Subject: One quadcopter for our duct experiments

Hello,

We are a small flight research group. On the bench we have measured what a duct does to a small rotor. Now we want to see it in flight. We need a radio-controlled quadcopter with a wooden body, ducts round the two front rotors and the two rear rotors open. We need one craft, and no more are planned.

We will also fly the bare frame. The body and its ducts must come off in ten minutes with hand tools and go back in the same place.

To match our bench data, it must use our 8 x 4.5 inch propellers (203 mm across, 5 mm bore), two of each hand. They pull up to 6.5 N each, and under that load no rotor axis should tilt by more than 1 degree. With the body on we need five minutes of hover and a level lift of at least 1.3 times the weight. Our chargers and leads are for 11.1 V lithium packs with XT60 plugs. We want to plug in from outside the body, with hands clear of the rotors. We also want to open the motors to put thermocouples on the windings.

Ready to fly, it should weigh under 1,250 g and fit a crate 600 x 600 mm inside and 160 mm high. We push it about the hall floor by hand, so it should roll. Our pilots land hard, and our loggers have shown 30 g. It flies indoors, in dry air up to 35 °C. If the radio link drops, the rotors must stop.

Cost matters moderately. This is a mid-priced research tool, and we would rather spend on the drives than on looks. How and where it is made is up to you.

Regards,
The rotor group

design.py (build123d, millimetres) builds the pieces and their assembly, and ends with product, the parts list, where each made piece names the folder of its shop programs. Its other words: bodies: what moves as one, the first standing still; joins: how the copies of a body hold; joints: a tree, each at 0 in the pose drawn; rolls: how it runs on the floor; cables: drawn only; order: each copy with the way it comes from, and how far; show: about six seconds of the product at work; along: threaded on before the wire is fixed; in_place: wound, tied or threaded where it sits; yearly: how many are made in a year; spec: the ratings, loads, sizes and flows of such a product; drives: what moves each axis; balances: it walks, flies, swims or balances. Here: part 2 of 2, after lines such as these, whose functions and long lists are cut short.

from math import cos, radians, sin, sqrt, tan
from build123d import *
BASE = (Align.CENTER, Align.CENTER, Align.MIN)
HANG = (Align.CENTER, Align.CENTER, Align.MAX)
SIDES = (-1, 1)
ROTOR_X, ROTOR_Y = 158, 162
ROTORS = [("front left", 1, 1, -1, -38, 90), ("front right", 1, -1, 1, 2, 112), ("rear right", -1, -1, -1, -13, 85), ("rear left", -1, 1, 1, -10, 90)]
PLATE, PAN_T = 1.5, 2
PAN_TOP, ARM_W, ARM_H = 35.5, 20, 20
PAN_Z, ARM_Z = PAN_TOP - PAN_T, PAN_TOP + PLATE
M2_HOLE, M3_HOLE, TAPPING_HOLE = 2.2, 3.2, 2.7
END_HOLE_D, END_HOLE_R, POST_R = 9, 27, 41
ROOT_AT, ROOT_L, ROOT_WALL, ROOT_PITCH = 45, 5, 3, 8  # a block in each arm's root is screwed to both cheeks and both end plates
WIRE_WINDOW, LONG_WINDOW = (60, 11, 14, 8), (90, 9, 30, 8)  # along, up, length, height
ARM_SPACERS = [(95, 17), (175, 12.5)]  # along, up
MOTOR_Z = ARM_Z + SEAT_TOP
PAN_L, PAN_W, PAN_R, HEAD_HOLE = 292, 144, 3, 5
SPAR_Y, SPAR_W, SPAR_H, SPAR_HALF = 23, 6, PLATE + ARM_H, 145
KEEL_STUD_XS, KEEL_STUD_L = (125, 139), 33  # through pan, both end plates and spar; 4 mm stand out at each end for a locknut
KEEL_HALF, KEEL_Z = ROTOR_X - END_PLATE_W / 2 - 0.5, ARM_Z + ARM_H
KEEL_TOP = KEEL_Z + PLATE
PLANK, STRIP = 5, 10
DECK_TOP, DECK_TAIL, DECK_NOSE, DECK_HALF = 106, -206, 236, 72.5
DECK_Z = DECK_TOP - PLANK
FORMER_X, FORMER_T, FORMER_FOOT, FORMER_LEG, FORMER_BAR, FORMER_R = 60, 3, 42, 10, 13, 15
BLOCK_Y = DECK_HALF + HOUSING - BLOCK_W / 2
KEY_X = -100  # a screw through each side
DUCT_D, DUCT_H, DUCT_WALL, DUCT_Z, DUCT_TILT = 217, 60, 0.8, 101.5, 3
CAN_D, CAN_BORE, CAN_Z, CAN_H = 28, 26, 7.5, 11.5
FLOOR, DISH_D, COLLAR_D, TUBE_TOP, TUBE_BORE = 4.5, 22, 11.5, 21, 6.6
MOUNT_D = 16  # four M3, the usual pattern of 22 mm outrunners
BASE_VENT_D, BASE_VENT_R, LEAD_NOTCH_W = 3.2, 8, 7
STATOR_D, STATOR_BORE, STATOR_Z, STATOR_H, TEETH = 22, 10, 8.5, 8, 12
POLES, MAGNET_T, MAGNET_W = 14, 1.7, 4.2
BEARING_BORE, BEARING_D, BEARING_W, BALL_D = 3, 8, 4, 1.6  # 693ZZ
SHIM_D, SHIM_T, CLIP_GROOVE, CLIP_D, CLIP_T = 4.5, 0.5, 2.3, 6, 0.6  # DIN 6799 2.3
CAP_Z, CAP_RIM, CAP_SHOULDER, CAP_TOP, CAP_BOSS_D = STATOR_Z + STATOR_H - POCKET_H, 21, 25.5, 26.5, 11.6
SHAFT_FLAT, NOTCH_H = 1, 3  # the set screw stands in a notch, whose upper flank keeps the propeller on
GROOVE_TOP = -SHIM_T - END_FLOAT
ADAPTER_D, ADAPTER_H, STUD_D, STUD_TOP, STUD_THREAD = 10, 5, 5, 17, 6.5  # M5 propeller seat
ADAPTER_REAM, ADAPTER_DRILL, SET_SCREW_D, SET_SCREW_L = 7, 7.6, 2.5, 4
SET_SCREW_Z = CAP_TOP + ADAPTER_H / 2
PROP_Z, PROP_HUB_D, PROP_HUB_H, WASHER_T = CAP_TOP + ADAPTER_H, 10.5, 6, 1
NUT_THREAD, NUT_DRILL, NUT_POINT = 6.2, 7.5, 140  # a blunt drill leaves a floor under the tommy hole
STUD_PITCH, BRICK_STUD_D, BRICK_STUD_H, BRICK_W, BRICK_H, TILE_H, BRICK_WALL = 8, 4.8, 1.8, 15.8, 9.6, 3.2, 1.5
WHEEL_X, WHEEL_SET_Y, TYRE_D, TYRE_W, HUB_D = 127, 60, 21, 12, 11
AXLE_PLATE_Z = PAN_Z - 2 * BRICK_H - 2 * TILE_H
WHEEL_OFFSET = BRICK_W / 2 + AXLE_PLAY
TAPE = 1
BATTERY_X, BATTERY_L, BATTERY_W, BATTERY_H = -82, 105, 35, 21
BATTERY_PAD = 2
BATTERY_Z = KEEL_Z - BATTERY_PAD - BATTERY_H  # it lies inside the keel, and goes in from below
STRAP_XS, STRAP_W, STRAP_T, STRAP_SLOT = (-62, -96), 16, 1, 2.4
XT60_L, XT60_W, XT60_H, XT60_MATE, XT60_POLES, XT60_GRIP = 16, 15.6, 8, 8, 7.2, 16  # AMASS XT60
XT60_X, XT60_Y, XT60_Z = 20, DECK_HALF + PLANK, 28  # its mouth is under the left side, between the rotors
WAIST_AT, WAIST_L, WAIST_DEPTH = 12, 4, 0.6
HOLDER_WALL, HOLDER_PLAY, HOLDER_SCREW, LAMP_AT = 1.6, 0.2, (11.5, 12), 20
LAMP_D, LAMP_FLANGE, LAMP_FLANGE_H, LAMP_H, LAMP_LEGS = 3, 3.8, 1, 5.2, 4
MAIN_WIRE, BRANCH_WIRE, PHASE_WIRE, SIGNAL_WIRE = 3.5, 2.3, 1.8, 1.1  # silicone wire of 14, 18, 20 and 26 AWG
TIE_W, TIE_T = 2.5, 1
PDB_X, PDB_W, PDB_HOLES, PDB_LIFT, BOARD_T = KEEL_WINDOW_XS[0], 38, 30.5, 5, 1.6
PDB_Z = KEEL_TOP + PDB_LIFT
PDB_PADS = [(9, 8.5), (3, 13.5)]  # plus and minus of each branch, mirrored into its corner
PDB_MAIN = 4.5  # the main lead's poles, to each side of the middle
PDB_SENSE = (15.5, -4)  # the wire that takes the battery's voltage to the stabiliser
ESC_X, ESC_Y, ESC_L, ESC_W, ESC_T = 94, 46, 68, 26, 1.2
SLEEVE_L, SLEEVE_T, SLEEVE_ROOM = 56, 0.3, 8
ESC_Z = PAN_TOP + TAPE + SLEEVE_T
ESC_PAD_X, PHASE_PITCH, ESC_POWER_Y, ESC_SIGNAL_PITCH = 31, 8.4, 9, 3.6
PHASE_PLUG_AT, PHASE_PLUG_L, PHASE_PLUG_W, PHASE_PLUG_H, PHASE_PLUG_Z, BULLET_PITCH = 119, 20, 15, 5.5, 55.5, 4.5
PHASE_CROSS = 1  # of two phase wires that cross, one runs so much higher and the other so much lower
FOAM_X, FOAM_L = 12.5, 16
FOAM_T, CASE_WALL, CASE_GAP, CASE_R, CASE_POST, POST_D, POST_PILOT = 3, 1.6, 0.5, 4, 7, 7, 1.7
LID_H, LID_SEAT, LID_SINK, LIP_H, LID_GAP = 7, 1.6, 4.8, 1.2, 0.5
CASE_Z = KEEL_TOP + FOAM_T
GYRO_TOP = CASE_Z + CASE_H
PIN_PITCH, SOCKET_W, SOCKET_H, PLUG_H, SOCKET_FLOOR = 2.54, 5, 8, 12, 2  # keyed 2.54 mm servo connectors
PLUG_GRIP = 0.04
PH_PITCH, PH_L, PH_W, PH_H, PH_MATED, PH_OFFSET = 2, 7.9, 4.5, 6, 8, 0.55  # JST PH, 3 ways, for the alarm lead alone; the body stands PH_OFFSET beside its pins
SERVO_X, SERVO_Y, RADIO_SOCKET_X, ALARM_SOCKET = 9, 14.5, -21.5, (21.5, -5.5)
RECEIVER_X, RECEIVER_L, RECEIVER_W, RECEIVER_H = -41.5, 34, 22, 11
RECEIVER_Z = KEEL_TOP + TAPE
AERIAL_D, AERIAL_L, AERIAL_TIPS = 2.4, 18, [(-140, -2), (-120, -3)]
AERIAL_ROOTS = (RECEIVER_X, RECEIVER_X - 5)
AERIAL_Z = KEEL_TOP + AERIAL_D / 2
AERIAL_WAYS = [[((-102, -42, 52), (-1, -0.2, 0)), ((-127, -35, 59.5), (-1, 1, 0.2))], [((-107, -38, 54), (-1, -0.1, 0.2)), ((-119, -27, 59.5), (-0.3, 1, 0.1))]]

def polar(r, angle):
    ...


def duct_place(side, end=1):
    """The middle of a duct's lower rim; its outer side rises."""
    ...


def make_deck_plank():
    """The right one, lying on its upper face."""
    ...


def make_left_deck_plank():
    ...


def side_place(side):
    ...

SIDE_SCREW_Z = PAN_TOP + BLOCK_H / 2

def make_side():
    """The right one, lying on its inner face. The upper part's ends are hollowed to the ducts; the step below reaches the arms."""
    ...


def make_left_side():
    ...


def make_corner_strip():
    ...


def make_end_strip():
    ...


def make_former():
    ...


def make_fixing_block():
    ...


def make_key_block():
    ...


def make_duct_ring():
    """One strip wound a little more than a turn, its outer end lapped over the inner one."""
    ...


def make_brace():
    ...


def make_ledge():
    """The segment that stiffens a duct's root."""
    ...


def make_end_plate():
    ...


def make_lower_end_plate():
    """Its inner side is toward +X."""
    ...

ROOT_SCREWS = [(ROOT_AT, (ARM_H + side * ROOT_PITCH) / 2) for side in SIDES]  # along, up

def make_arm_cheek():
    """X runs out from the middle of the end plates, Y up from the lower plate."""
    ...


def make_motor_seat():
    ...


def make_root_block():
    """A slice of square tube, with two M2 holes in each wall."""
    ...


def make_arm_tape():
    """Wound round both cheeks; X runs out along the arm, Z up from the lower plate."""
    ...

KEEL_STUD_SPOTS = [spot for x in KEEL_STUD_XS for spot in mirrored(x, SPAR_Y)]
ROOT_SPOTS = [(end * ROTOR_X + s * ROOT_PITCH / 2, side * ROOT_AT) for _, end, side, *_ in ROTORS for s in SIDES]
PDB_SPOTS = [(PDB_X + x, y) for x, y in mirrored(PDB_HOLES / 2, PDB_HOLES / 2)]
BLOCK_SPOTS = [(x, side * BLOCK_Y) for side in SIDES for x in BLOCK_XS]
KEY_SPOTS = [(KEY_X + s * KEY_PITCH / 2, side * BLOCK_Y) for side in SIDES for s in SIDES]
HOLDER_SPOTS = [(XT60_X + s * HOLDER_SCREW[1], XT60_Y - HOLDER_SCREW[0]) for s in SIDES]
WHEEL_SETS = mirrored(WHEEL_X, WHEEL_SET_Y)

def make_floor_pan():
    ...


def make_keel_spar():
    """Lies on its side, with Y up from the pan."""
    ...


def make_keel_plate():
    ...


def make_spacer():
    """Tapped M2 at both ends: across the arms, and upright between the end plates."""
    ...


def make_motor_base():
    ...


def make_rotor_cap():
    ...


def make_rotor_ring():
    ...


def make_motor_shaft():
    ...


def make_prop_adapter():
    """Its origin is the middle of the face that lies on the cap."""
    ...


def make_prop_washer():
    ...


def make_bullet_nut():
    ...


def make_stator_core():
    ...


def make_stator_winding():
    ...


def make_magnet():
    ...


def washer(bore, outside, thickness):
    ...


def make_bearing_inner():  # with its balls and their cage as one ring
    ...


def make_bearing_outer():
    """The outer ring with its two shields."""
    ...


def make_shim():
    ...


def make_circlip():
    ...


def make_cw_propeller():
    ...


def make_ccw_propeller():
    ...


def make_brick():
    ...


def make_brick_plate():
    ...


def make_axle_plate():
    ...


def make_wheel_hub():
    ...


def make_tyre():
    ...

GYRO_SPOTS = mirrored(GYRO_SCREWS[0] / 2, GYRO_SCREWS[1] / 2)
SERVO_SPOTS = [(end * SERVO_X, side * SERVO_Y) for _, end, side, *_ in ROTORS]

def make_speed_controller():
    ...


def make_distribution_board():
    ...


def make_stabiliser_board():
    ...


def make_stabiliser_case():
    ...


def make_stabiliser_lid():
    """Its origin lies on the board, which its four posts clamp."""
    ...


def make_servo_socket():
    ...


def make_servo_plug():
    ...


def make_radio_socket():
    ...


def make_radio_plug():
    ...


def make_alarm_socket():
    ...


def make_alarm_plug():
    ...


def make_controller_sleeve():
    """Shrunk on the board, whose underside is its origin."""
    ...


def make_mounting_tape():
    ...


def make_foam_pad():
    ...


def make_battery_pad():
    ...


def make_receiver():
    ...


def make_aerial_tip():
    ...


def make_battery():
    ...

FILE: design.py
def band(width, height, broad, thick, radius=0.1):  # without its buckle or head
    """A strap or tie, closed round a plate and what it holds; its origin lies on the inside of its lower run."""
    with BuildPart() as loop:
        with BuildSketch(Plane.YZ):
            with Locations((0, height / 2)):
                RectangleRounded(width + 2 * thick, height + 2 * thick, thick + radius)
                RectangleRounded(width, height, radius, mode=Mode.SUBTRACT)
        extrude(amount=broad / 2, both=True)
    return loop.part


def make_battery_strap():
    return band(BATTERY_W, KEEL_TOP - BATTERY_Z, STRAP_W, STRAP_T, 0.5)


def make_harness_tie():
    return band(2 * BRANCH_WIRE, BRANCH_WIRE + PAN_T, TIE_W, TIE_T)


def xt60_outline(inset):
    """The XT60's section, keyed by two bevels on the side of its minus pole."""
    with BuildSketch(mode=Mode.PRIVATE) as outline:
        Rectangle(XT60_W - 2 * inset, XT60_H - 2 * inset)
        chamfer(outline.vertices().group_by(Axis.X)[0], 2.4 - inset)
    return outline.sketch


def make_power_socket():
    shell, mouth, waist = xt60_outline(0), xt60_outline(0.8), xt60_outline(WAIST_DEPTH)
    with BuildPart() as body:
        with BuildSketch(Plane.YZ):
            add(shell)
        extrude(amount=XT60_L)
        with BuildSketch(Plane.YZ):
            add(mouth)
        extrude(amount=XT60_MATE, mode=Mode.SUBTRACT)
        with BuildSketch(Plane.YZ.offset(WAIST_AT)):
            add(shell)
            add(waist, mode=Mode.SUBTRACT)
        extrude(amount=WAIST_L / 2, both=True, mode=Mode.SUBTRACT)
    return body.part


def make_socket_holder():
    """A cradle under the pan for the XT60 and the lamp; its origin is the middle of the socket's mouth. Ribs in the socket's waist take the plug's pull."""
    width, floor, top = XT60_W + HOLDER_PLAY, -XT60_H / 2, PAN_Z - XT60_Z
    foot, skirt, lamp_boss = floor - HOLDER_WALL, XT60_Y - PAN_W / 2, LAMP_FLANGE + 2 * HOLDER_WALL
    with BuildPart() as holder:
        with BuildSketch(Plane.XY.offset(foot)):
            Rectangle(XT60_L, width + 2 * HOLDER_WALL, align=(Align.MIN, Align.CENTER))
            with Locations((HOLDER_SCREW[0], 0)), GridLocations(0, 2 * HOLDER_SCREW[1], 1, 2):
                Circle(POST_D / 2)
                Circle(POST_PILOT / 2, mode=Mode.SUBTRACT)
        extrude(amount=top - foot)
        with Locations((0, 0, XT60_H / 2)):  # room for the shell's side
            Box(skirt, 2 * XT60_W, top, align=(Align.MIN, Align.CENTER, Align.MIN), mode=Mode.SUBTRACT)
        with BuildSketch(Plane.YZ):
            SlotCenterPoint((LAMP_AT / 2, 0), (LAMP_AT, 0), lamp_boss)
        extrude(amount=HOLDER_WALL + 2 * LAMP_FLANGE_H)
        with BuildSketch(Plane.XY.offset(floor)):
            Rectangle(XT60_L, width, align=(Align.MIN, Align.CENTER))
            with Locations((WAIST_AT, 0)), GridLocations(0, width, 1, 2):
                Rectangle(WAIST_L - HOLDER_PLAY, 2 * WAIST_DEPTH, mode=Mode.SUBTRACT)
        extrude(amount=top - floor, mode=Mode.SUBTRACT)
        with Locations(Plane.YZ.offset(HOLDER_WALL + 2 * LAMP_FLANGE_H)), Locations((LAMP_AT, 0)):
            CounterBoreHole((LAMP_D + HOLDER_PLAY) / 2, (LAMP_FLANGE + HOLDER_PLAY) / 2, 2 * LAMP_FLANGE_H)
    return holder.part


def make_lamp():
    with BuildPart() as lamp:
        Cylinder(LAMP_D / 2, LAMP_H, align=BASE)
        fillet(lamp.edges().group_by(Axis.Z)[-1], LAMP_D / 2 - 0.1)
        Cylinder(LAMP_FLANGE / 2, LAMP_FLANGE_H, align=BASE)
        Box(LAMP_D, 0.5, LAMP_LEGS, align=HANG)
    return lamp.part


def make_battery_plug():
    grip, nose = xt60_outline(0.2), xt60_outline(0.8 - PLUG_GRIP / 2)
    with BuildPart() as body:
        with BuildSketch(Plane.YZ):
            add(nose)
        extrude(amount=XT60_MATE)
        with BuildSketch(Plane.YZ):
            add(grip)
        extrude(amount=-XT60_GRIP)
    return body.part


def make_phase_plug():
    """Three mated bullet connectors in one wrap of tape."""
    with BuildPart() as wrap:
        with BuildSketch(Plane.YZ):
            RectangleRounded(PHASE_PLUG_W, PHASE_PLUG_H, 2)
        extrude(amount=PHASE_PLUG_L / 2, both=True)
    return wrap.part


def make_board_spacer():
    return washer(M2_HOLE, 4.5, PDB_LIFT)


# ---- Standard fasteners

def pan_screw(d, length, head, high, point=0):
    """A pan head with a cross recess; point is the length of a tapping screw's tip."""
    with BuildPart() as screw:
        Cylinder(head / 2, high, align=BASE)
        fillet(screw.edges().group_by(Axis.Z)[-1], high / 2)
        with Locations((0, 0, high)), PolarLocations(0, 2, angular_range=180):
            Box(head / 2, d / 4, high / 2, align=HANG, mode=Mode.SUBTRACT)
        Cylinder(d / 2, length - point, align=HANG)
        if point:
            with Locations((0, 0, point - length)):
                Cone(0.2, d / 2, point, align=HANG)
    return screw.part


def make_frame_screw():
    return pan_screw(2, 6, 4, 1.6)


def make_root_screw():
    return pan_screw(2, 8, 4, 1.6)


def make_keel_stud():
    with BuildPart() as stud:
        Cylinder(2 / 2, KEEL_STUD_L, align=HANG)
    return stud.part


def make_board_screw():
    return pan_screw(2, 12, 4, 1.6)


def make_tapping_screw():
    return pan_screw(2.2, 9.5, 4.2, 1.8, 1.8)


def make_motor_screw():
    with BuildPart() as screw:
        Cylinder(5.7 / 2, 1.65, align=BASE)
        fillet(screw.edges().group_by(Axis.Z)[-1], 1.4)
        with BuildSketch(Plane.XY.offset(1.65)):
            RegularPolygon(1, 6, major_radius=False)
        extrude(amount=-1, mode=Mode.SUBTRACT)
        Cylinder(3 / 2, 6, align=HANG)
    return screw.part


def make_set_screw():
    with BuildPart() as screw:
        Cylinder(SET_SCREW_D / 2, SET_SCREW_L, align=HANG)
        chamfer(screw.edges().group_by(Axis.Z)[0], 0.3)
        with BuildSketch():
            RegularPolygon(1.3 / 2, 6, major_radius=False)
        extrude(amount=-1.2, mode=Mode.SUBTRACT)
    return screw.part


def make_locknut():
    with BuildPart() as nut:
        with BuildSketch():
            RegularPolygon(2, 6, major_radius=False)
        extrude(amount=1.6)
        Cylinder(1.9, 2.2, align=BASE)
        Hole(1)
    return nut.part


# ---- Places

FLIP = Rot(180, 0, 0)
ARMS = [Pos(end * ROTOR_X, 0, 0) * Rot(0, 0, 90 * side) for _, end, side, *_ in ROTORS]  # X runs out along the arm
MOTORS = [arm * Pos(ROTOR_Y, 0, MOTOR_Z) for arm in ARMS]
BELLS = [Pos(end * ROTOR_X, side * ROTOR_Y, MOTOR_Z) * Rot(0, 0, bell) for _, end, side, _, _, bell in ROTORS]
PROPS = [(hand, Pos(end * ROTOR_X, side * ROTOR_Y, MOTOR_Z + PROP_Z) * Rot(0, 0, angle)) for _, end, side, hand, angle, _ in ROTORS]
ESCS = [Pos(end * ESC_X, side * ESC_Y, ESC_Z) * Rot(0, 0, 90 - 90 * end) for _, end, side, *_ in ROTORS]  # X points to the arm
POSTS = [(end * (ROTOR_X + POST_R), 0) for end in SIDES]
WHEELS = [(x, y + side * WHEEL_OFFSET, side) for x, y in WHEEL_SETS for side in SIDES]
BEARING_LEVELS = (0, TUBE_TOP - BEARING_W)
XT60 = Pos(XT60_X, XT60_Y, XT60_Z) * Rot(0, 0, -90)  # X runs in from the socket's mouth
LAMP = XT60 * Pos(HOLDER_WALL + LAMP_FLANGE_H, LAMP_AT, 0) * Rot(0, -90, 0) * Rot(0, 0, 90)
SERVOS = [Pos(x, y, GYRO_TOP) for x, y in SERVO_SPOTS]
ALARM = Pos(*ALARM_SOCKET, GYRO_TOP) * Rot(0, 0, 90) * Pos(0, -PH_OFFSET, 0)
RADIO_PLUGS = [(RADIO_SOCKET_X, GYRO_TOP), (RECEIVER_X - RECEIVER_W / 2 + SOCKET_W, RECEIVER_Z + RECEIVER_H - SOCKET_H)]


def plug_offset(side):
    """Each phase plug lies against the rear cheek of its arm, under the tape."""
    return side * (ARM_W - PHASE_PLUG_W) / 2


if __name__ == "__main__":
    corner_strip, former, block, key_block = make_corner_strip(), make_former(), make_fixing_block(), make_key_block()
    end_strip, duct_ring, brace, ledge = make_end_strip(), make_duct_ring(), make_brace(), make_ledge()
    end_plate, cheek, seat, spacer = make_end_plate(), make_arm_cheek(), make_motor_seat(), make_spacer()
    lower_plate, spar, root_block, arm_tape = make_lower_end_plate(), make_keel_spar(), make_root_block(), make_arm_tape()
    base, cap, ring, shaft, adapter, nut = make_motor_base(), make_rotor_cap(), make_rotor_ring(), make_motor_shaft(), make_prop_adapter(), make_bullet_nut()
    core, winding, magnet, inner, outer = make_stator_core(), make_stator_winding(), make_magnet(), make_bearing_inner(), make_bearing_outer()
    shim, circlip, cw_prop, ccw_prop, prop_washer = make_shim(), make_circlip(), make_cw_propeller(), make_ccw_propeller(), make_prop_washer()
    brick, brick_plate, axle_plate, hub, tyre = make_brick(), make_brick_plate(), make_axle_plate(), make_wheel_hub(), make_tyre()
    controller, sleeve, tape, phase_plug = make_speed_controller(), make_controller_sleeve(), make_mounting_tape(), make_phase_plug()
    servo_socket, servo_plug, radio_plug, board_spacer = make_servo_socket(), make_servo_plug(), make_radio_plug(), make_board_spacer()
    frame_screw, root_screw, keel_stud, board_screw, tapping_screw = make_frame_screw(), make_root_screw(), make_keel_stud(), make_board_screw(), make_tapping_screw()
    motor_screw, set_screw, locknut, aerial_tip = make_motor_screw(), make_set_screw(), make_locknut(), make_aerial_tip()
    foam_pad, strap, harness_tie = make_foam_pad(), make_battery_strap(), make_harness_tie()
    strip_z, brace_z = DECK_Z - STRIP / 2, DUCT_H - STRIP / 2

    assembly = Compound(children=[
        Pos(0, 0, PAN_Z) * make_floor_pan(),  # Floor pan-1
        *[Pos(end * ROTOR_X, 0, PAN_TOP) * Rot(0, 0, 90 + 90 * end) * lower_plate for end in SIDES],  # Lower end plate
        *[Pos(end * ROTOR_X, 0, KEEL_Z) * end_plate for end in SIDES],  # End plate
        *[Pos(0, s * SPAR_Y + SPAR_W / 2, PAN_TOP) * Rot(90, 0, 0) * spar for s in SIDES],  # Keel spar
        Pos(0, 0, KEEL_Z) * make_keel_plate(),  # Keel plate-1
        *[arm * Pos(ROOT_AT, 0, ARM_Z + ARM_H / 2) * Rot(0, 90, 0) * root_block for arm in ARMS],  # Root block
        *[arm * Pos(0, y, ARM_Z) * Rot(90, 0, 0) * cheek for arm in ARMS for y in (-ARM_W / 2, ARM_W / 2 + PLATE)],  # Arm cheek
        *[motor * Pos(0, 0, -PLATE) * seat for motor in MOTORS],  # Motor seat
        *[arm * Pos(along, ARM_W / 2, ARM_Z + up) * Rot(90, 0, 0) * spacer for arm in ARMS for along, up in ARM_SPACERS],  # Spacer
        *[Pos(x, y, ARM_Z) * spacer for x, y in POSTS],  # Spacer
        *[arm * Pos(along, s * (ARM_W / 2 + PLATE), ARM_Z + up) * Rot(-90 * s, 0, 0) * frame_screw for arm in ARMS for s in SIDES for along, up in ARM_SPACERS + ROOT_SCREWS],  # Frame screw
        *[Pos(x, y, PAN_TOP) * FLIP * frame_screw for x, y in POSTS],  # Frame screw
        *[Pos(x, y, KEEL_TOP) * frame_screw for x, y in POSTS + ROOT_SPOTS],  # Frame screw
        *[Pos(x, y, PAN_Z) * FLIP * root_screw for x, y in ROOT_SPOTS],  # Root screw
        *[Pos(x, y, (PAN_Z + KEEL_TOP + KEEL_STUD_L) / 2) * keel_stud for x, y in KEEL_STUD_SPOTS],  # Keel stud
        *[Pos(x, y, PAN_Z) * FLIP * locknut for x, y in KEEL_STUD_SPOTS],  # Locknut
        *[Pos(x, y, KEEL_TOP) * locknut for x, y in KEEL_STUD_SPOTS],  # Locknut
        *[motor * base for motor in MOTORS],  # Motor base
        *[motor * core for motor in MOTORS],  # Stator core
        *[motor * winding for motor in MOTORS],  # Stator winding
        *[motor * Pos(0, 0, z) * outer for motor in MOTORS for z in BEARING_LEVELS],  # Bearing outer
        *[motor * Pos(0, 0, z) * inner for motor in MOTORS for z in BEARING_LEVELS],  # Bearing inner
        *[motor * Pos(*polar(MOUNT_D / 2, 45 + 90 * k), -PLATE) * FLIP * motor_screw for motor in MOTORS for k in range(4)],  # Motor screw
        *[bell * cap for bell in BELLS],  # Rotor cap
        *[bell * ring for bell in BELLS],  # Rotor ring
        *[bell * Rot(0, 0, 360 / POLES * k) * magnet for bell in BELLS for k in range(POLES)],  # Magnet
        *[bell * shaft for bell in BELLS],  # Motor shaft
        *[bell * Pos(0, 0, GROOVE_TOP) * shim for bell in BELLS],  # Shim
        *[Pos(motor.position) * Pos(0, 0, GROOVE_TOP - CLIP_T) * circlip for motor in MOTORS],  # Circlip
        *[bell * Pos(0, 0, CAP_TOP) * adapter for bell in BELLS],  # Prop adapter
        *[bell * Pos(SHAFT_FLAT + SET_SCREW_L, 0, SET_SCREW_Z) * Rot(0, 90, 0) * set_screw for bell in BELLS],  # Set screw
        *[place * cw_prop for hand, place in PROPS if hand < 0],  # CW propeller
        *[place * ccw_prop for hand, place in PROPS if hand > 0],  # CCW propeller
        *[bell * Pos(0, 0, PROP_Z + PROP_HUB_H) * prop_washer for bell in BELLS],  # Prop washer
        *[place * Pos(0, 0, PROP_HUB_H + WASHER_T) * nut for _, place in PROPS],  # Bullet nut
        *[Pos(x, y, PAN_Z - level * BRICK_H) * brick for x, y in WHEEL_SETS for level in (1, 2)],  # Brick
        *[Pos(x, y, AXLE_PLATE_Z + TILE_H) * brick_plate for x, y in WHEEL_SETS],  # Brick plate
        *[Pos(x, y, AXLE_PLATE_Z) * axle_plate for x, y in WHEEL_SETS],  # Axle plate
        *[Pos(x, y, TYRE_D / 2) * Rot(-90 * s, 0, 0) * hub for x, y, s in WHEELS],  # Wheel hub
        *[Pos(x, y, TYRE_D / 2) * Rot(-90 * s, 0, 0) * tyre for x, y, s in WHEELS],  # Tyre
        *[esc * controller for esc in ESCS],  # Speed controller
        *[esc * sleeve for esc in ESCS],  # Controller sleeve
        *[esc * Pos(0, 0, -SLEEVE_T - TAPE) * tape for esc in ESCS],  # Mounting tape
        Pos(RECEIVER_X, 0, KEEL_TOP) * Rot(0, 0, 90) * tape,  # Mounting tape-5
        Pos(RECEIVER_X, 0, RECEIVER_Z) * Rot(0, 0, 90) * make_receiver(),  # Receiver-1
        *[Pos(x, y, AERIAL_Z) * Rot(-90, 0, 0) * aerial_tip for x, y in AERIAL_TIPS],  # Aerial tip
        *[arm * Pos(PHASE_PLUG_AT, plug_offset(s), PHASE_PLUG_Z) * phase_plug for arm, (_, _, s, *_) in zip(ARMS, ROTORS)],  # Phase plug
        *[arm * Pos(0, 0, ARM_Z) * arm_tape for arm in ARMS],  # Arm tape
        Pos(PDB_X, 0, PDB_Z) * make_distribution_board(),  # Distribution board-1
        *[Pos(x, y, KEEL_TOP) * board_spacer for x, y in PDB_SPOTS],  # Board spacer
        *[Pos(x, y, KEEL_Z) * FLIP * board_screw for x, y in PDB_SPOTS],  # Board screw
        *[Pos(x, y, PDB_Z + BOARD_T) * locknut for x, y in PDB_SPOTS],  # Locknut
        *[Pos(end * FOAM_X, 0, KEEL_TOP) * foam_pad for end in SIDES],  # Foam pad
        Pos(0, 0, CASE_Z) * make_stabiliser_case(),  # Stabiliser case-1
        Pos(0, 0, CASE_Z + CASE_POST) * make_stabiliser_board(),  # Stabiliser board-1
        Pos(0, 0, GYRO_TOP) * make_stabiliser_lid(),  # Stabiliser lid-1
        *[Pos(x, y, GYRO_TOP + LID_SEAT) * tapping_screw for x, y in GYRO_SPOTS],  # Tapping screw
        *[place * servo_socket for place in SERVOS],  # Servo socket
        *[place * servo_plug for place in SERVOS],  # Servo plug
        ALARM * make_alarm_socket(),  # Alarm socket-1
        ALARM * make_alarm_plug(),  # Alarm plug-1
        Pos(RADIO_SOCKET_X, 0, GYRO_TOP) * Rot(0, 0, 90) * make_radio_socket(),  # Radio socket-1
        *[Pos(x, 0, z) * Rot(0, 0, 90) * radio_plug for x, z in RADIO_PLUGS],  # Radio plug
        XT60 * make_socket_holder(),  # Socket holder-1
        *[Pos(x, y, PAN_TOP) * tapping_screw for x, y in HOLDER_SPOTS],  # Tapping screw
        XT60 * make_power_socket(),  # Power socket-1
        XT60 * make_battery_plug(),  # Battery plug-1
        LAMP * make_lamp(),  # Lamp-1
        Pos(BATTERY_X, 0, KEEL_Z - BATTERY_PAD) * make_battery_pad(),  # Battery pad-1
        Pos(BATTERY_X, 0, BATTERY_Z) * make_battery(),  # Battery-1
        *[Pos(x, 0, BATTERY_Z) * strap for x in STRAP_XS],  # Battery strap
        *[Pos(0, s * ESC_Y, PAN_Z) * harness_tie for s in SIDES],  # Harness tie
        Pos(0, 0, DECK_TOP) * FLIP * make_deck_plank(),  # Deck plank-1
        Pos(0, 0, DECK_TOP) * FLIP * make_left_deck_plank(),  # Left deck plank-1
        side_place(-1) * make_side(),  # Side-1
        side_place(1) * make_left_side(),  # Left side-1
        *[Pos(0, s * (DECK_HALF - STRIP / 2), strip_z) * Rot(0, 0, 90 + 90 * s) * corner_strip for s in SIDES],  # Corner strip
        Pos(DECK_TAIL + STRIP / 2, 0, strip_z) * Rot(0, 0, 90) * end_strip,  # End strip-1
        Pos(DECK_NOSE - STRIP / 2, 0, strip_z) * Rot(0, 0, -90) * end_strip,  # End strip-2
        *[Plane.YZ.location * Pos(0, FORMER_FOOT, end * FORMER_X - FORMER_T / 2) * former for end in SIDES],  # Former
        *[Pos(x, y, PAN_TOP) * block for x, y in BLOCK_SPOTS],  # Fixing block
        *[Pos(KEY_X, s * BLOCK_Y, PAN_TOP) * Rot(0, 0, 90 - 90 * s) * key_block for s in SIDES],  # Key block
        *[Pos(x, y, PAN_Z) * FLIP * tapping_screw for x, y in KEY_SPOTS + BLOCK_SPOTS],  # Tapping screw
        *[Pos(KEY_X, s * (DECK_HALF + PLANK), SIDE_SCREW_Z) * Rot(-90 * s, 0, 0) * tapping_screw for s in SIDES],  # Side screw
        *[duct_place(s) * duct_ring for s in SIDES],  # Duct ring
        *[duct_place(s) * Pos(0, 0, brace_z) * Rot(0, 0, 45 + 45 * s) * turn * brace for s in SIDES for turn in (Pos(), Rot(0, 0, 90) * FLIP)],  # Brace
        *[duct_place(s) * Rot(0, 0, 90 + 90 * s) * ledge for s in SIDES],  # Ledge
    ])


# ---- Product

def copies(piece, first, count=1):
    return [f"{piece}-{first + k}" for k in range(count)]


def share(piece, index, count=1):
    """The copies of a piece that belong to one of several like groups."""
    return copies(piece, index * count + 1, count)


def put(names, way=None, travel=30):
    return {"put": names} if way is None else {"put": names, "from": list(way), "travel": travel}


def made(folder, material, finish, **more):
    return {"folder": folder, "material": material, "finish": finish, **more}


def bought(name, material, finish, grams, **more):
    return {"bought": name, "material": material, "finish": finish, "grams": grams, **more}

def stud_thread(male, start, end):
    return [{"male": male, "d": STUD_D, "pitch": 0.8, "from": [0, 0, start], "to": [0, 0, end]}]


def cable(d, finish, *points):
    """Each point is a place and the way that the cable runs there."""
    return {"d": d, "finish": finish, "through": [["frame", list(at), list(way)] for at, way in points]}


def rise(foot, toward, level):
    """A wire that leaves a board upright and bends over toward a place."""
    way, bend = Vector(toward[0] - foot[0], toward[1] - foot[1]).normalized(), min(level - foot[2], 9)
    upright = [((foot[0], foot[1], level - bend), UP)] * (level - foot[2] > bend + 2)
    return [(foot, UP), *upright, ((foot[0] + way.X * bend, foot[1] + way.Y * bend, level), tuple(way))]


def fall(foot, toward, level):
    """The same wire, run down into its board."""
    return [(at, [-v for v in way]) for at, way in reversed(rise(foot, toward, level))]


def on(place, x, y, z):
    return tuple((place * Pos(x, y, z)).position)


UP, DOWN, FORE, AFT, LEFT, RIGHT = (0, 0, 1), (0, 0, -1), (1, 0, 0), (-1, 0, 0), (0, 1, 0), (0, -1, 0)
BALSA, LAMINATE, GOLD = "#dfc27d wood", "#151515 plastic", "#c9a227 anodised aluminium"
STATOR, BEARING = "wound motor stator 2208, 12 teeth, 1050 rpm/V, 7.4 to 11.1 V, 10 A", "ball bearing 693ZZ 3x8x4"
WHEEL_SET = "toy-brick wheel set, 2 x 2 axle plate with two 21 x 12 wheels"

pieces = {
    "Deck plank": made("deck_plank", "cedar", BALSA),
    "Left deck plank": made("left_deck_plank", "cedar", BALSA),
    "Side": made("side", "cedar", BALSA),
    "Left side": made("left_side", "cedar", BALSA),
    "Corner strip": made("corner_strip", "cedar", BALSA),
    "End strip": made("end_strip", "cedar", BALSA),
    "Former": made("former", "plywood", "plywood"),
    "Fixing block": made("fixing_block", "plywood", "plywood"),
    "Key block": made("key_block", "plywood", "plywood"),
    "Duct ring": made("duct_ring", "plywood", "#b08f5a wood"),
    "Brace": made("brace", "cedar", BALSA),
    "Ledge": made("ledge", "cedar", BALSA),
    "Floor pan": made("floor_pan", "phenolic laminate", LAMINATE),
    "End plate": made("end_plate", "phenolic laminate", LAMINATE),
    "Lower end plate": made("lower_end_plate", "phenolic laminate", LAMINATE),
    "Keel plate": made("keel_plate", "phenolic laminate", LAMINATE),
    "Keel spar": made("keel_spar", "cedar", "black paint"),
    "Root block": made("root_block", "aluminium 6063-T6", "#151515 anodised aluminium"),
    "Arm cheek": made("arm_cheek", "phenolic laminate", LAMINATE),
    "Motor seat": made("motor_seat", "phenolic laminate", LAMINATE),
    "Spacer": made("spacer", "aluminium 6061-T6", "aluminium"),
    "Motor base": made("motor_base", "aluminium 6061-T6", GOLD),
    "Rotor cap": made("rotor_cap", "aluminium 6061-T6", GOLD),
    "Rotor ring": made("rotor_ring", "mild steel S235", "blackened steel"),
    "Motor shaft": made("motor_shaft", "stainless steel 420", "stainless steel"),
    "Prop adapter": made("prop_adapter", "aluminium 6061-T6", "#d8481c anodised aluminium", threads=stud_thread(True, STUD_TOP, STUD_TOP - STUD_THREAD)),
    "Prop washer": made("prop_washer", "stainless steel 304", "stainless steel"),
    "Bullet nut": made("bullet_nut", "aluminium 6061-T6", "polished aluminium", threads=stud_thread(False, 0, NUT_THREAD)),
    "Speed controller": made("speed_controller", "FR4", "#7a2a1a plastic"),
    "Distribution board": made("distribution_board", "FR4", "green plastic"),
    "Stabiliser board": made("stabiliser_board", "FR4", "green plastic"),
    "Stabiliser case": made("stabiliser_case", "PA12", "black plastic"),
    "Stabiliser lid": made("stabiliser_lid", "PA12", "black plastic"),
    "Socket holder": made("socket_holder", "PA12", "black plastic"),
    "Stator core": bought(STATOR, "electrical steel M270-35A", "steel", 10),
    "Stator winding": bought(STATOR, "copper", "copper", 7),
    "Magnet": bought("neodymium arc magnet N42SH, 8 x 4.2 x 1.7", "neodymium", "nickel", 0.43),
    "Bearing outer": bought(BEARING, "bearing steel 100Cr6", "steel", 0.55),
    "Bearing inner": bought(BEARING, "bearing steel 100Cr6", "steel", 0.25),
    "Shim": bought("shim washer 3 x 4.5 x 0.5", "spring steel", "steel", 0.03),
    "Circlip": {"bought": "DIN6799 2.3"},
    "CW propeller": bought("propeller 8 x 4.5 inch, clockwise", "PA6-GF30", "#1c1c1e plastic", 7),
    "CCW propeller": bought("propeller 8 x 4.5 inch, anticlockwise", "PA6-GF30", "#1c1c1e plastic", 7),
    "Set screw": {"bought": "ISO4026 M2.5x4"},
    "Motor screw": {"bought": "ISO7380 M3x6", "finish": "blackened steel"},
    "Frame screw": {"bought": "ISO7045 M2x6", "finish": "blackened steel"},
    "Root screw": {"bought": "ISO7045 M2x8", "finish": "blackened steel"},
    "Keel stud": {"bought": "ROD M2x33", "finish": "blackened steel"},
    "Board screw": {"bought": "ISO7045 M2x12"},
    "Tapping screw": {"bought": "TAPPING 2.2x9.5"},
    "Side screw": {"bought": "TAPPING 2.2x9.5", "finish": "blackened steel"},
    "Locknut": {"bought": "ISO10511 M2", "finish": "blackened steel"},
    "Lamp": {"bought": "LED 3", "finish": "green plastic"},
    "Board spacer": bought("nylon spacer 2.2 x 4.5 x 5", "PA6", "white plastic", 0.07),
    "Brick": bought("toy brick 2 x 2", "ABS", "black plastic", 1.15),
    "Brick plate": bought("toy-brick plate 2 x 2", "ABS", "black plastic", 0.6),
    "Axle plate": bought(WHEEL_SET, "ABS", "black plastic", 0.75),
    "Wheel hub": bought(WHEEL_SET, "ABS", "#e6dfb4 plastic", 0.7),
    "Tyre": bought(WHEEL_SET, "rubber", "black rubber", 2),
    "Controller sleeve": bought("clear heat-shrink sleeve, 35 mm flat", "PET", "clear", 1.3),
    "Arm tape": bought("PVC insulating tape 19 mm, two turns", "PVC", "#15181f plastic", 0.8, flexible=True),
    "Mounting tape": bought("double-sided foam tape 30 x 20 x 1", "foam", "black rubber", 0.2),
    "Foam pad": bought("self-adhesive gyro damping pad 34 x 16 x 3", "foam", "grey rubber", 0.3),
    "Battery pad": bought("self-adhesive non-slip foam pad 101 x 30 x 2", "foam", "black rubber", 0.8),
    "Battery strap": bought("hook-and-loop battery strap 16 mm", "fabric", "black fabric", 2, flexible=True),
    "Battery": bought("lithium polymer battery pack 3S 11.1 V 1800 mAh 30C", "battery", "#2a3f8f plastic", 146),
    "Harness tie": bought("nylon tie 2.5 x 60", "PA6", "black plastic", 0.1, flexible=True),
    "Battery plug": bought("XT60 plug with a grip sheath, female, 60 A", "PA6", "yellow plastic", 4.5),
    "Power socket": bought("XT60 socket, male, 60 A", "PA6", "yellow plastic", 3.5),
    "Phase plug": bought("three 2 mm bullet connector pairs, 20 A, taped together", "PVC", "#15181f plastic", 2),
    "Receiver": bought("radio receiver 2.4 GHz, 4 channels, 5 V 40 mA, with failsafe", "ABS", "black plastic", 8),
    "Aerial tip": bought("2.4 GHz sleeve antenna on a coaxial lead", "brass C260", "black plastic", 0.4),
    "Servo socket": bought("shrouded header socket, 3 ways, 2.54 mm, 3 A", "PA6", "black plastic", 0.4),
    "Servo plug": bought("keyed servo plug, 3 ways, 2.54 mm, 3 A", "PA6", "black plastic", 0.3),
    "Alarm socket": bought("JST PH header socket B3B-PH-K-S, 3 ways, 2 mm, 2 A", "PA6", "white plastic", 0.2),
    "Alarm plug": bought("JST PH keyed plug PHR-3, 3 ways, 2 mm, 2 A", "PA6", "white plastic", 0.15),
    "Radio socket": bought("shrouded header socket, 6 ways, 2.54 mm, 3 A", "PA6", "black plastic", 0.7),
    "Radio plug": bought("keyed plug, 6 ways, 2.54 mm, 3 A", "PA6", "black plastic", 0.6),
}

bodies, joints, drives, joins, cables, drive_steps, arm_steps, prop_steps = {"frame": ["Floor pan-1"]}, [], [], [], [], [], [], []

# Rotors: 0.009 N m/A gives 0.06 N m at 7 A, and 0.09 at 10 A, to which each controller holds its motor by a shunt. They hover at 6,100 to 7,000 rpm
# Full lift is 5.7 N each at 9,000 rpm and 8.8 A on 11.1 V; on a charged pack the limit holds it to 6.5 N at 9,600 rpm
# Each bell is balanced on knife edges with epoxy putty between its magnets
for k, (name, end, side, hand, _, bell) in enumerate(ROTORS):
    rotor, n = f"{name} rotor", k + 1
    prop = f"{'CCW' if hand > 0 else 'CW'} propeller-{k // 2 + 1}"
    magnets, inners, outers = share("Magnet", k, POLES), share("Bearing inner", k, 2), share("Bearing outer", k, 2)
    cheeks, spacers, arm_screws, block = share("Arm cheek", k, 2), share("Spacer", k, 2), share("Frame screw", k, 8), f"Root block-{n}"
    lower_screws, upper_screws = share("Root screw", k, 2), copies("Frame screw", 37 + 2 * k, 2)
    bodies[rotor] = [f"{piece}-{n}" for piece in ("Rotor cap", "Rotor ring", "Motor shaft", "Shim", "Circlip", "Prop adapter", "Set screw", "Prop washer", "Bullet nut")] + magnets + inners + [prop]
    joints.append({"name": rotor, "type": "hinge", "on": "frame", "moves": rotor, "at": [end * ROTOR_X, side * ROTOR_Y, MOTOR_Z + STATOR_Z], "axis": [0, 0, hand]})
    drives.append({"joint": rotor, "by": [f"Stator core-{n}", f"Rotor ring-{n}"], "rated": 0.06, "peak": 0.09, "speed": 9000 * 6})
    joins += [[f"Rotor ring-{n}", f"Rotor cap-{n}", "press"], [f"Motor shaft-{n}", f"Rotor cap-{n}", "press"], [f"Circlip-{n}", f"Motor shaft-{n}", "snap"],
              [f"Stator core-{n}", f"Motor base-{n}", "glue"], [f"Phase plug-{n}", cheeks[side > 0], "glue"],
              [f"Controller sleeve-{n}", f"Speed controller-{n}", "glue"], [f"Controller sleeve-{n}", f"Mounting tape-{n}", "glue"],
              [f"Servo socket-{n}", "Stabiliser board-1", "solder"], [f"Servo plug-{n}", f"Servo socket-{n}", "press"]]
    joins += [[pole, f"Rotor ring-{n}", "glue"] for pole in magnets] + [[f"Motor seat-{n}", cheek_n, "glue"] for cheek_n in cheeks]
    joins += [[race, f"Motor base-{n}", "press"] for race in outers] + [[f"Arm tape-{n}", cheek_n, "glue"] for cheek_n in cheeks]
    locked = [(f"Bullet nut-{n}", f"Prop adapter-{n}"), (f"Set screw-{n}", f"Prop adapter-{n}"), *[(screw, f"Motor base-{n}") for screw in share("Motor screw", k, 4)]]
    locked += zip(arm_screws + lower_screws + upper_screws, 2 * (spacers + 2 * [block]) + 4 * [block])
    joins += [[*pair, "glue"] for pair in locked]  # low-strength thread locker, which a hand tool undoes
    left, right = (-side, 0, 0), (side, 0, 0)
    drive_steps += [
        {"group": f"bell {n}", "steps": [put([f"Rotor cap-{n}"]), put([f"Rotor ring-{n}"], DOWN), put(magnets, DOWN), put([f"Motor shaft-{n}"], DOWN)]},
        {"group": f"motor {n}", "steps": [put([f"Motor base-{n}"]), put([outers[0], inners[0]], DOWN), put([outers[1], inners[1]], UP), put([f"Stator core-{n}", f"Stator winding-{n}"], UP),
                                          put([f"@bell {n}"], UP, 40), put([f"Shim-{n}"], DOWN), put([f"Circlip-{n}"], FORE)]},
        {"group": f"arm {n}", "steps": [put(cheeks[:1]), put([*spacers, block], left), put(arm_screws[:4], right), put([f"Motor seat-{n}"], left), put(cheeks[1:], left), put(arm_screws[4:], left),
                                        put([f"@motor {n}"], UP), put(share("Motor screw", k, 4), DOWN), put([f"Phase plug-{n}"], UP), {"put": [f"Arm tape-{n}"], "in_place": "wound"}]},
        {"group": f"controller {n}", "steps": [put([f"Speed controller-{n}"]), put([f"Controller sleeve-{n}"], FORE, ESC_L)]}]
    arm_steps += [put([f"@arm {n}"], UP), put(lower_screws, DOWN, 10)]
    prop_steps += [put([f"Prop adapter-{n}"], UP), put([f"Set screw-{n}"], (*polar(1, bell), 0), 10), put([prop], UP), put([f"Prop washer-{n}"], UP), put([f"Bullet nut-{n}"], UP)]

# Keel: the studs stand in the pan first, and locate plates and spars while the epoxy sets. The posts' screws take thread locker
joins += [[spar_n, plate_n, "glue"] for spar_n in copies("Keel spar", 1, 2) for plate_n in ("Floor pan-1", "Keel plate-1")]
joins += [[screw, post, "glue"] for screw, post in zip(copies("Frame screw", 33, 4), 2 * copies("Spacer", 9, 2))]

# Landing gear
gear_steps = []
for k in range(len(WHEEL_SETS)):
    stack = ["Floor pan-1", *share("Brick", k, 2), *share("Brick plate", k), *share("Axle plate", k)]
    joins += [[lower, upper, "glue"] for upper, lower in zip(stack, stack[1:])]
    gear_steps += [put([layer], DOWN, 10) for layer in stack[1:-1]] + [put(stack[-1:] + share("Wheel hub", k, 2) + share("Tyre", k, 2), DOWN, 20)]
for n, (x, y, _) in enumerate(WHEELS, 1):
    bodies[f"wheel {n}"] = [f"Wheel hub-{n}", f"Tyre-{n}"]
    joints.append({"name": f"wheel {n}", "type": "hinge", "on": "frame", "moves": f"wheel {n}", "at": [x, y, TYRE_D / 2], "axis": [0, 1, 0]})

# Shell
planks, panels = ["Deck plank-1", "Left deck plank-1"], ["Side-1", "Left side-1"]
shell_steps, duct_steps = [put(planks[:1]), put(planks[1:], (0, 1, 0)), put(["Corner strip-1", "Corner strip-2", "End strip-1", "End strip-2"], DOWN), put(copies("Former", 1, 2), DOWN)], []
joins.append([*planks, "glue"])
for n, (side, plank_n, side_n) in enumerate(zip(SIDES, planks, panels), 1):
    strip_n, ring_n = f"Corner strip-{n}", f"Duct ring-{n}"
    blocks, braces, axis = share("Fixing block", n - 1, 2), share("Brace", n - 1, 2), (0, -side * sin(radians(DUCT_TILT)), cos(radians(DUCT_TILT)))
    joins += [[plank_n, other, "glue"] for other in (side_n, strip_n, ring_n, "End strip-1", "End strip-2", "Former-1", "Former-2")]
    joins += [[side_n, other, "glue"] for other in (strip_n, ring_n, "Former-1", "Former-2", *blocks)]
    joins += [[ring_n, other, "glue"] for other in (f"Ledge-{n}", *braces)] + [[*braces, "glue"]]
    duct_steps.append({"group": f"duct {n}", "steps": [put([ring_n]), put([f"Ledge-{n}"], [-v for v in axis]), put(braces[:1], axis), put(braces[1:], axis)]})
    shell_steps += [put([side_n], (0, side, 0)), put(blocks, DOWN), put([f"@duct {n}"], (0, side, 0), 60)]

joins += [[tape, "Floor pan-1", "glue"] for tape in copies("Mounting tape", 1, 4)] + [[tie, "Floor pan-1", "tie"] for tie in copies("Harness tie", 1, 2)]
joins += [[tape, "Keel plate-1", "glue"] for tape in ["Mounting tape-5", "Battery pad-1", *copies("Foam pad", 1, 2)]] + [["Stabiliser case-1", foam, "glue"] for foam in copies("Foam pad", 1, 2)]
joins += [[strap_n, held, "tie"] for strap_n in copies("Battery strap", 1, 2) for held in ("Battery-1", "Keel plate-1")]
joins += [["Receiver-1", "Mounting tape-5", "glue"], ["Radio socket-1", "Stabiliser board-1", "solder"], ["Alarm socket-1", "Stabiliser board-1", "solder"], ["Alarm plug-1", "Alarm socket-1", "press"],
          ["Radio plug-1", "Radio socket-1", "press"], ["Radio plug-2", "Receiver-1", "press"], ["Battery plug-1", "Power socket-1", "press"],
          ["Aerial tip-1", "End plate-1", "glue"], ["Aerial tip-2", "End plate-1", "glue"], ["Power socket-1", "Socket holder-1", "glue"], ["Lamp-1", "Socket holder-1", "glue"]]

# Supply rails, and what hangs on them
#   11.1 V (12.6 charged), 13 A in hover, 40 A at most: battery (54 A), XT60 pair (60 A, the main switch), 14 AWG leads, distribution board (50 A), 18 AWG pairs, four speed controllers
#   Motor phases, 10 A each: speed controller n (12 A), three 20 AWG wires, bullet plugs, stator n; no brakes and no encoders (back-EMF timing)
#   All controllers and stators are alike: wired in order, rotors 1 and 3 turn clockwise; two phase wires change places at the bullet plugs of rotors 2 and 4, which turn anticlockwise
#   Each controller reads its bridge's shunt and a thermistor: it holds 10 A, eases off when hot, and shuts down on a blocked propeller
#   5 V, 0.2 A of 0.5: the step-down converter of speed controller 1, its servo lead, stabiliser board with its buzzer, six-way lead, receiver; and the lamp beside the XT60, lit while the craft is armed
#   3.3 V, 20 mA: the stabiliser's regulator, for its controller and its three-axis gyro
#   Throttle: receiver, six-way lead, dividers from 5 V to 3.4 V, stabiliser, one servo lead to each speed controller
#   Battery alarm: 22k on the distribution board, sense wire, stabiliser. At 10.5 V the buzzer sounds and the lamp flashes; from 9.9 V all four rotors are eased down together
#   Stopping: no button; throttle cut and the receiver's failsafe stop the rotors, and the XT60 is pulled from the side. No controller cuts off by itself for low voltage; under 9 V it won't start
#   The speed controllers and the stabiliser are flashed at their test pads; their firmware is no part of this design
RED, YELLOW, BLACK, GREY, ORANGE = "red rubber", "yellow rubber", "black rubber", "grey rubber", "orange rubber"
PLUG_TOP, LEAD_Z, WINDOW_Z = GYRO_TOP + SOCKET_FLOOR + PLUG_H, MOTOR_Z + FLOOR + 1, ARM_Z + WIRE_WINDOW[1]
PDB_TOP, LEAD_LOOP, LEAD_STRAIGHT = PDB_Z + BOARD_T, 15, 40
for pole, finish in zip(SIDES, (BLACK, RED)):  # the battery's lead leaves the well, runs out under the pan and loops back into its plug
    y, nose, reach = pole * XT60_POLES / 2, BATTERY_X + BATTERY_L / 2, LEAD_LOOP + pole * XT60_POLES / 2
    lane, plug_y = XT60_X - LEAD_LOOP - reach, XT60_Y + XT60_GRIP
    cables += [cable(MAIN_WIRE, finish, ((nose, y, BATTERY_Z + MAIN_WIRE), (1, 0, -0.45)), ((lane - 3, y + 10, XT60_Z + 1), (0.6, 1, -0.3)), ((lane, LEAD_STRAIGHT, XT60_Z), LEFT), ((lane, plug_y, XT60_Z), LEFT),
                     ((XT60_X - LEAD_LOOP, plug_y + reach, XT60_Z), FORE), ((XT60_X + y, plug_y, XT60_Z), RIGHT)),
               cable(MAIN_WIRE, finish, ((XT60_X + y, XT60_Y - XT60_L, XT60_Z), RIGHT), ((XT60_X + y + 10, pole * PDB_MAIN + 12, XT60_Z), (0.8, -1, 0)),
                     ((PDB_X - 2, pole * PDB_MAIN, PAN_TOP + 6), (0.35, 0, 1)), ((PDB_X, pole * PDB_MAIN, PDB_Z), UP))]
for (_, end, side, spin, *_), arm, esc, (servo_x, servo_y) in zip(ROTORS, ARMS, ESCS, SERVO_SPOTS):
    out, hand = (0, side, 0), end * side
    bullets = (-1, 0, 1) if spin < 0 else (-1, 1, 0)  # red and yellow cross in the arm of an anticlockwise rotor
    for phase, bullet, finish in zip((-1, 0, 1), bullets, (BLACK, RED, YELLOW)):  # counted outward from the middle of the craft
        lane, hole = plug_offset(side) + bullet * hand * BULLET_PITCH, on(esc, ESC_PAD_X, hand * phase * PHASE_PITCH, ESC_T)
        level = WINDOW_Z + (bullet - phase) * PHASE_CROSS
        window = (end * (ROTOR_X - (ARM_W + PLATE) / 2), side * (WIRE_WINDOW[0] + 3 * phase), level)
        cables += [cable(PHASE_WIRE, finish, *rise(hole, window, level), (window, (end, side * 0.8, 0)), (on(arm, LONG_WINDOW[0], lane, level), out),
                         (on(arm, PHASE_PLUG_AT - PHASE_PLUG_L / 2, lane, PHASE_PLUG_Z), out)),
                   cable(PHASE_WIRE, BLACK, (on(arm, PHASE_PLUG_AT + PHASE_PLUG_L / 2, lane, PHASE_PLUG_Z), out),
                         (on(arm, ROTOR_Y - CAN_D / 2 + 1, bullet * hand * 2, LEAD_Z), out), (on(arm, ROTOR_Y - BASE_VENT_R, bullet * hand * 2, LEAD_Z), out))]
    for (pad_x, pad_y), pole, finish in zip(PDB_PADS, (1, -1), (RED, BLACK)):
        start, hole = (PDB_X + end * pad_x, side * pad_y, PDB_TOP), on(esc, -ESC_PAD_X, pole * ESC_POWER_Y, ESC_T)
        if end > 0:
            cables.append(cable(BRANCH_WIRE, finish, *rise(start, hole, PDB_TOP + 10 + pole), (hole, DOWN)))
        else:
            tie = (0, side * ESC_Y - pole * BRANCH_WIRE / 2, PAN_TOP + BRANCH_WIRE / 2)
            cables.append(cable(BRANCH_WIRE, finish, *rise(start, (start[0] - 10, tie[1]), PDB_TOP + 10 + pole), ((28 - 2 * pole, tie[1], 52), (-0.6, 0, -1)),
                                ((6, *tie[1:]), AFT), (tie, AFT), *fall(hole, tie, hole[2] + 9)))
    for pin, finish in zip((-1, 0, 1), (ORANGE, RED, BLACK)):  # throttle, plus, minus
        start, hole = (servo_x + pin * PIN_PITCH, servo_y, PLUG_TOP), on(esc, -ESC_PAD_X, -pin * ESC_SIGNAL_PITCH, ESC_T)
        cables.append(cable(SIGNAL_WIRE, finish, *rise(start, hole, PLUG_TOP + 7 + 1.3 * pin), (hole, DOWN)))
(gyro_x, gyro_z), (radio_x, radio_z) = ((x, z + SOCKET_FLOOR + PLUG_H) for x, z in RADIO_PLUGS)
for pin, finish in enumerate((BLACK, RED, GREY, GREY, GREY, GREY)):  # minus, plus, roll, pitch, throttle, yaw
    start, hole = ((x, (2.5 - pin) * PIN_PITCH, z) for x, z in ((gyro_x, gyro_z), (radio_x, radio_z)))
    cables.append(cable(SIGNAL_WIRE, finish, *rise(start, hole, gyro_z + 7), *fall(hole, start, gyro_z + 7)))
# The alarm plug, which fits no servo or radio socket: one wire to the distribution board, and a pair through the pan's bay to the lamp
sense, *lamp_pins = (on(ALARM, pin * PH_PITCH, PH_OFFSET, PH_MATED) for pin in (-1, 0, 1))
sense_hole = (PDB_X + PDB_SENSE[0], PDB_SENSE[1], PDB_TOP)
cables.append(cable(SIGNAL_WIRE, ORANGE, *rise(sense, sense_hole, PLUG_TOP + 5), (sense_hole, DOWN)))
for start, leg, finish in zip(lamp_pins, SIDES, (GREY, BLACK)):
    tip = on(LAMP, leg * PIN_PITCH / 2, 0, -LAMP_LEGS)
    cables.append(cable(SIGNAL_WIRE, finish, *rise(start, (tip[0], 30), PLUG_TOP + 6 - leg), ((tip[0], tip[1] - 12, XT60_Z + 12), DOWN), (tip, LEFT)))
# The receiver's two aerial leads loop out through the rear bay to their tips on the upper end plate
for root_x, (tip_x, tip_y), bends in zip(AERIAL_ROOTS, AERIAL_TIPS, AERIAL_WAYS):
    root = (root_x, -RECEIVER_L / 2, RECEIVER_Z + RECEIVER_H / 2)
    cables.append(cable(SIGNAL_WIRE, GREY, (root, RIGHT), *bends, ((tip_x, tip_y, AERIAL_Z), LEFT)))

product = {
    "name": "Wooden ducted quadcopter",
    "yearly": 1,
    "pieces": pieces,
    "bodies": bodies,
    "joins": joins,
    "joints": joints,
    "drives": drives,
    "balances": True,
    "rolls": {"along": [1, 0, 0], "wheels": [[f"wheel {n}", f"Tyre-{n}"] for n in range(1, len(WHEELS) + 1)]},
    "cables": cables,
    "order": [
        *drive_steps,
        {"group": "stabiliser", "steps": [put(["Stabiliser board-1"]), put(copies("Servo socket", 1, 4) + ["Alarm socket-1", "Radio socket-1"], UP), put(["Stabiliser case-1"], DOWN),
                                          put(["Stabiliser lid-1"], UP), put(copies("Tapping screw", 1, 4), UP)]},
        *duct_steps,
        {"group": "shell", "steps": shell_steps},
        {"group": "socket", "steps": [put(["Socket holder-1"]), put(["Power socket-1"], UP), put(["Lamp-1"], RIGHT)]},
        *[{"group": f"stud {n}", "steps": [put([f"Keel stud-{n}"]), put([f"Locknut-{n}"], DOWN, 10)]} for n in range(1, 9)],
        put(["Floor pan-1"]),
        put([f"@stud {n}" for n in range(1, 9)], DOWN, 35), put(copies("Lower end plate", 1, 2), UP, 35), put(copies("Keel spar", 1, 2), UP, 35),
        put(copies("Spacer", 9, 2), UP), put(copies("Frame screw", 33, 2), DOWN, 10),
        *arm_steps,
        put(copies("End plate", 1, 2), UP), put(copies("Frame screw", 35, 10), UP), put(copies("Locknut", 9, 8), UP), put(["Keel plate-1"], UP),
        *gear_steps,
        put(copies("Key block", 1, 2), UP), put(copies("Tapping screw", 7, 4), DOWN, 15), put(["@socket"], DOWN, 15), put(copies("Tapping screw", 5, 2), UP),
        put(copies("Board screw", 1, 4), DOWN, 40), put(copies("Board spacer", 1, 4), UP), put(["Distribution board-1"], UP), put(copies("Locknut", 17, 4), UP),
        put(copies("Mounting tape", 1, 5) + copies("Foam pad", 1, 2), UP), put([f"@controller {n}" for n in range(1, 5)], UP), put(["@stabiliser"], UP), put(["Receiver-1", *copies("Aerial tip", 1, 2)], UP),
        put(copies("Servo plug", 1, 4) + ["Alarm plug-1"] + copies("Radio plug", 1, 2), UP), {"put": copies("Harness tie", 1, 2), "in_place": "threaded"},
        put(["Battery pad-1"], DOWN), put(["Battery-1"], DOWN), {"put": copies("Battery strap", 1, 2), "in_place": "threaded"},  # they stay in the keel, and open under the battery
        *prop_steps,
        put(["@shell"], UP, 90), put(["Side screw-1"], RIGHT, 15), put(["Side screw-2"], LEFT, 15), put(copies("Tapping screw", 11, 4), DOWN, 15),
        put(["Battery plug-1"], LEFT, 12),
    ],
    "show": [
        {"move": {f"{name} rotor": 360 for name, *_ in ROTORS}, "seconds": 1.5},
        {"move": {"roll": 150, **{f"{name} rotor": 1800 for name, *_ in ROTORS}}, "seconds": 2.5, "steady": True},
        {"move": {"roll": 0, **{f"{name} rotor": 3600 for name, *_ in ROTORS}}, "seconds": 2, "steady": True},
    ],
    "spec": {"grams": 945, "volts": 11.1, "watts": 390, "size": [525, 544, 137],
             "loads": [{"on": f"Motor seat-{n}", "newtons": 6.5, "way": list(UP)} for n in range(1, len(ROTORS) + 1)]},
}
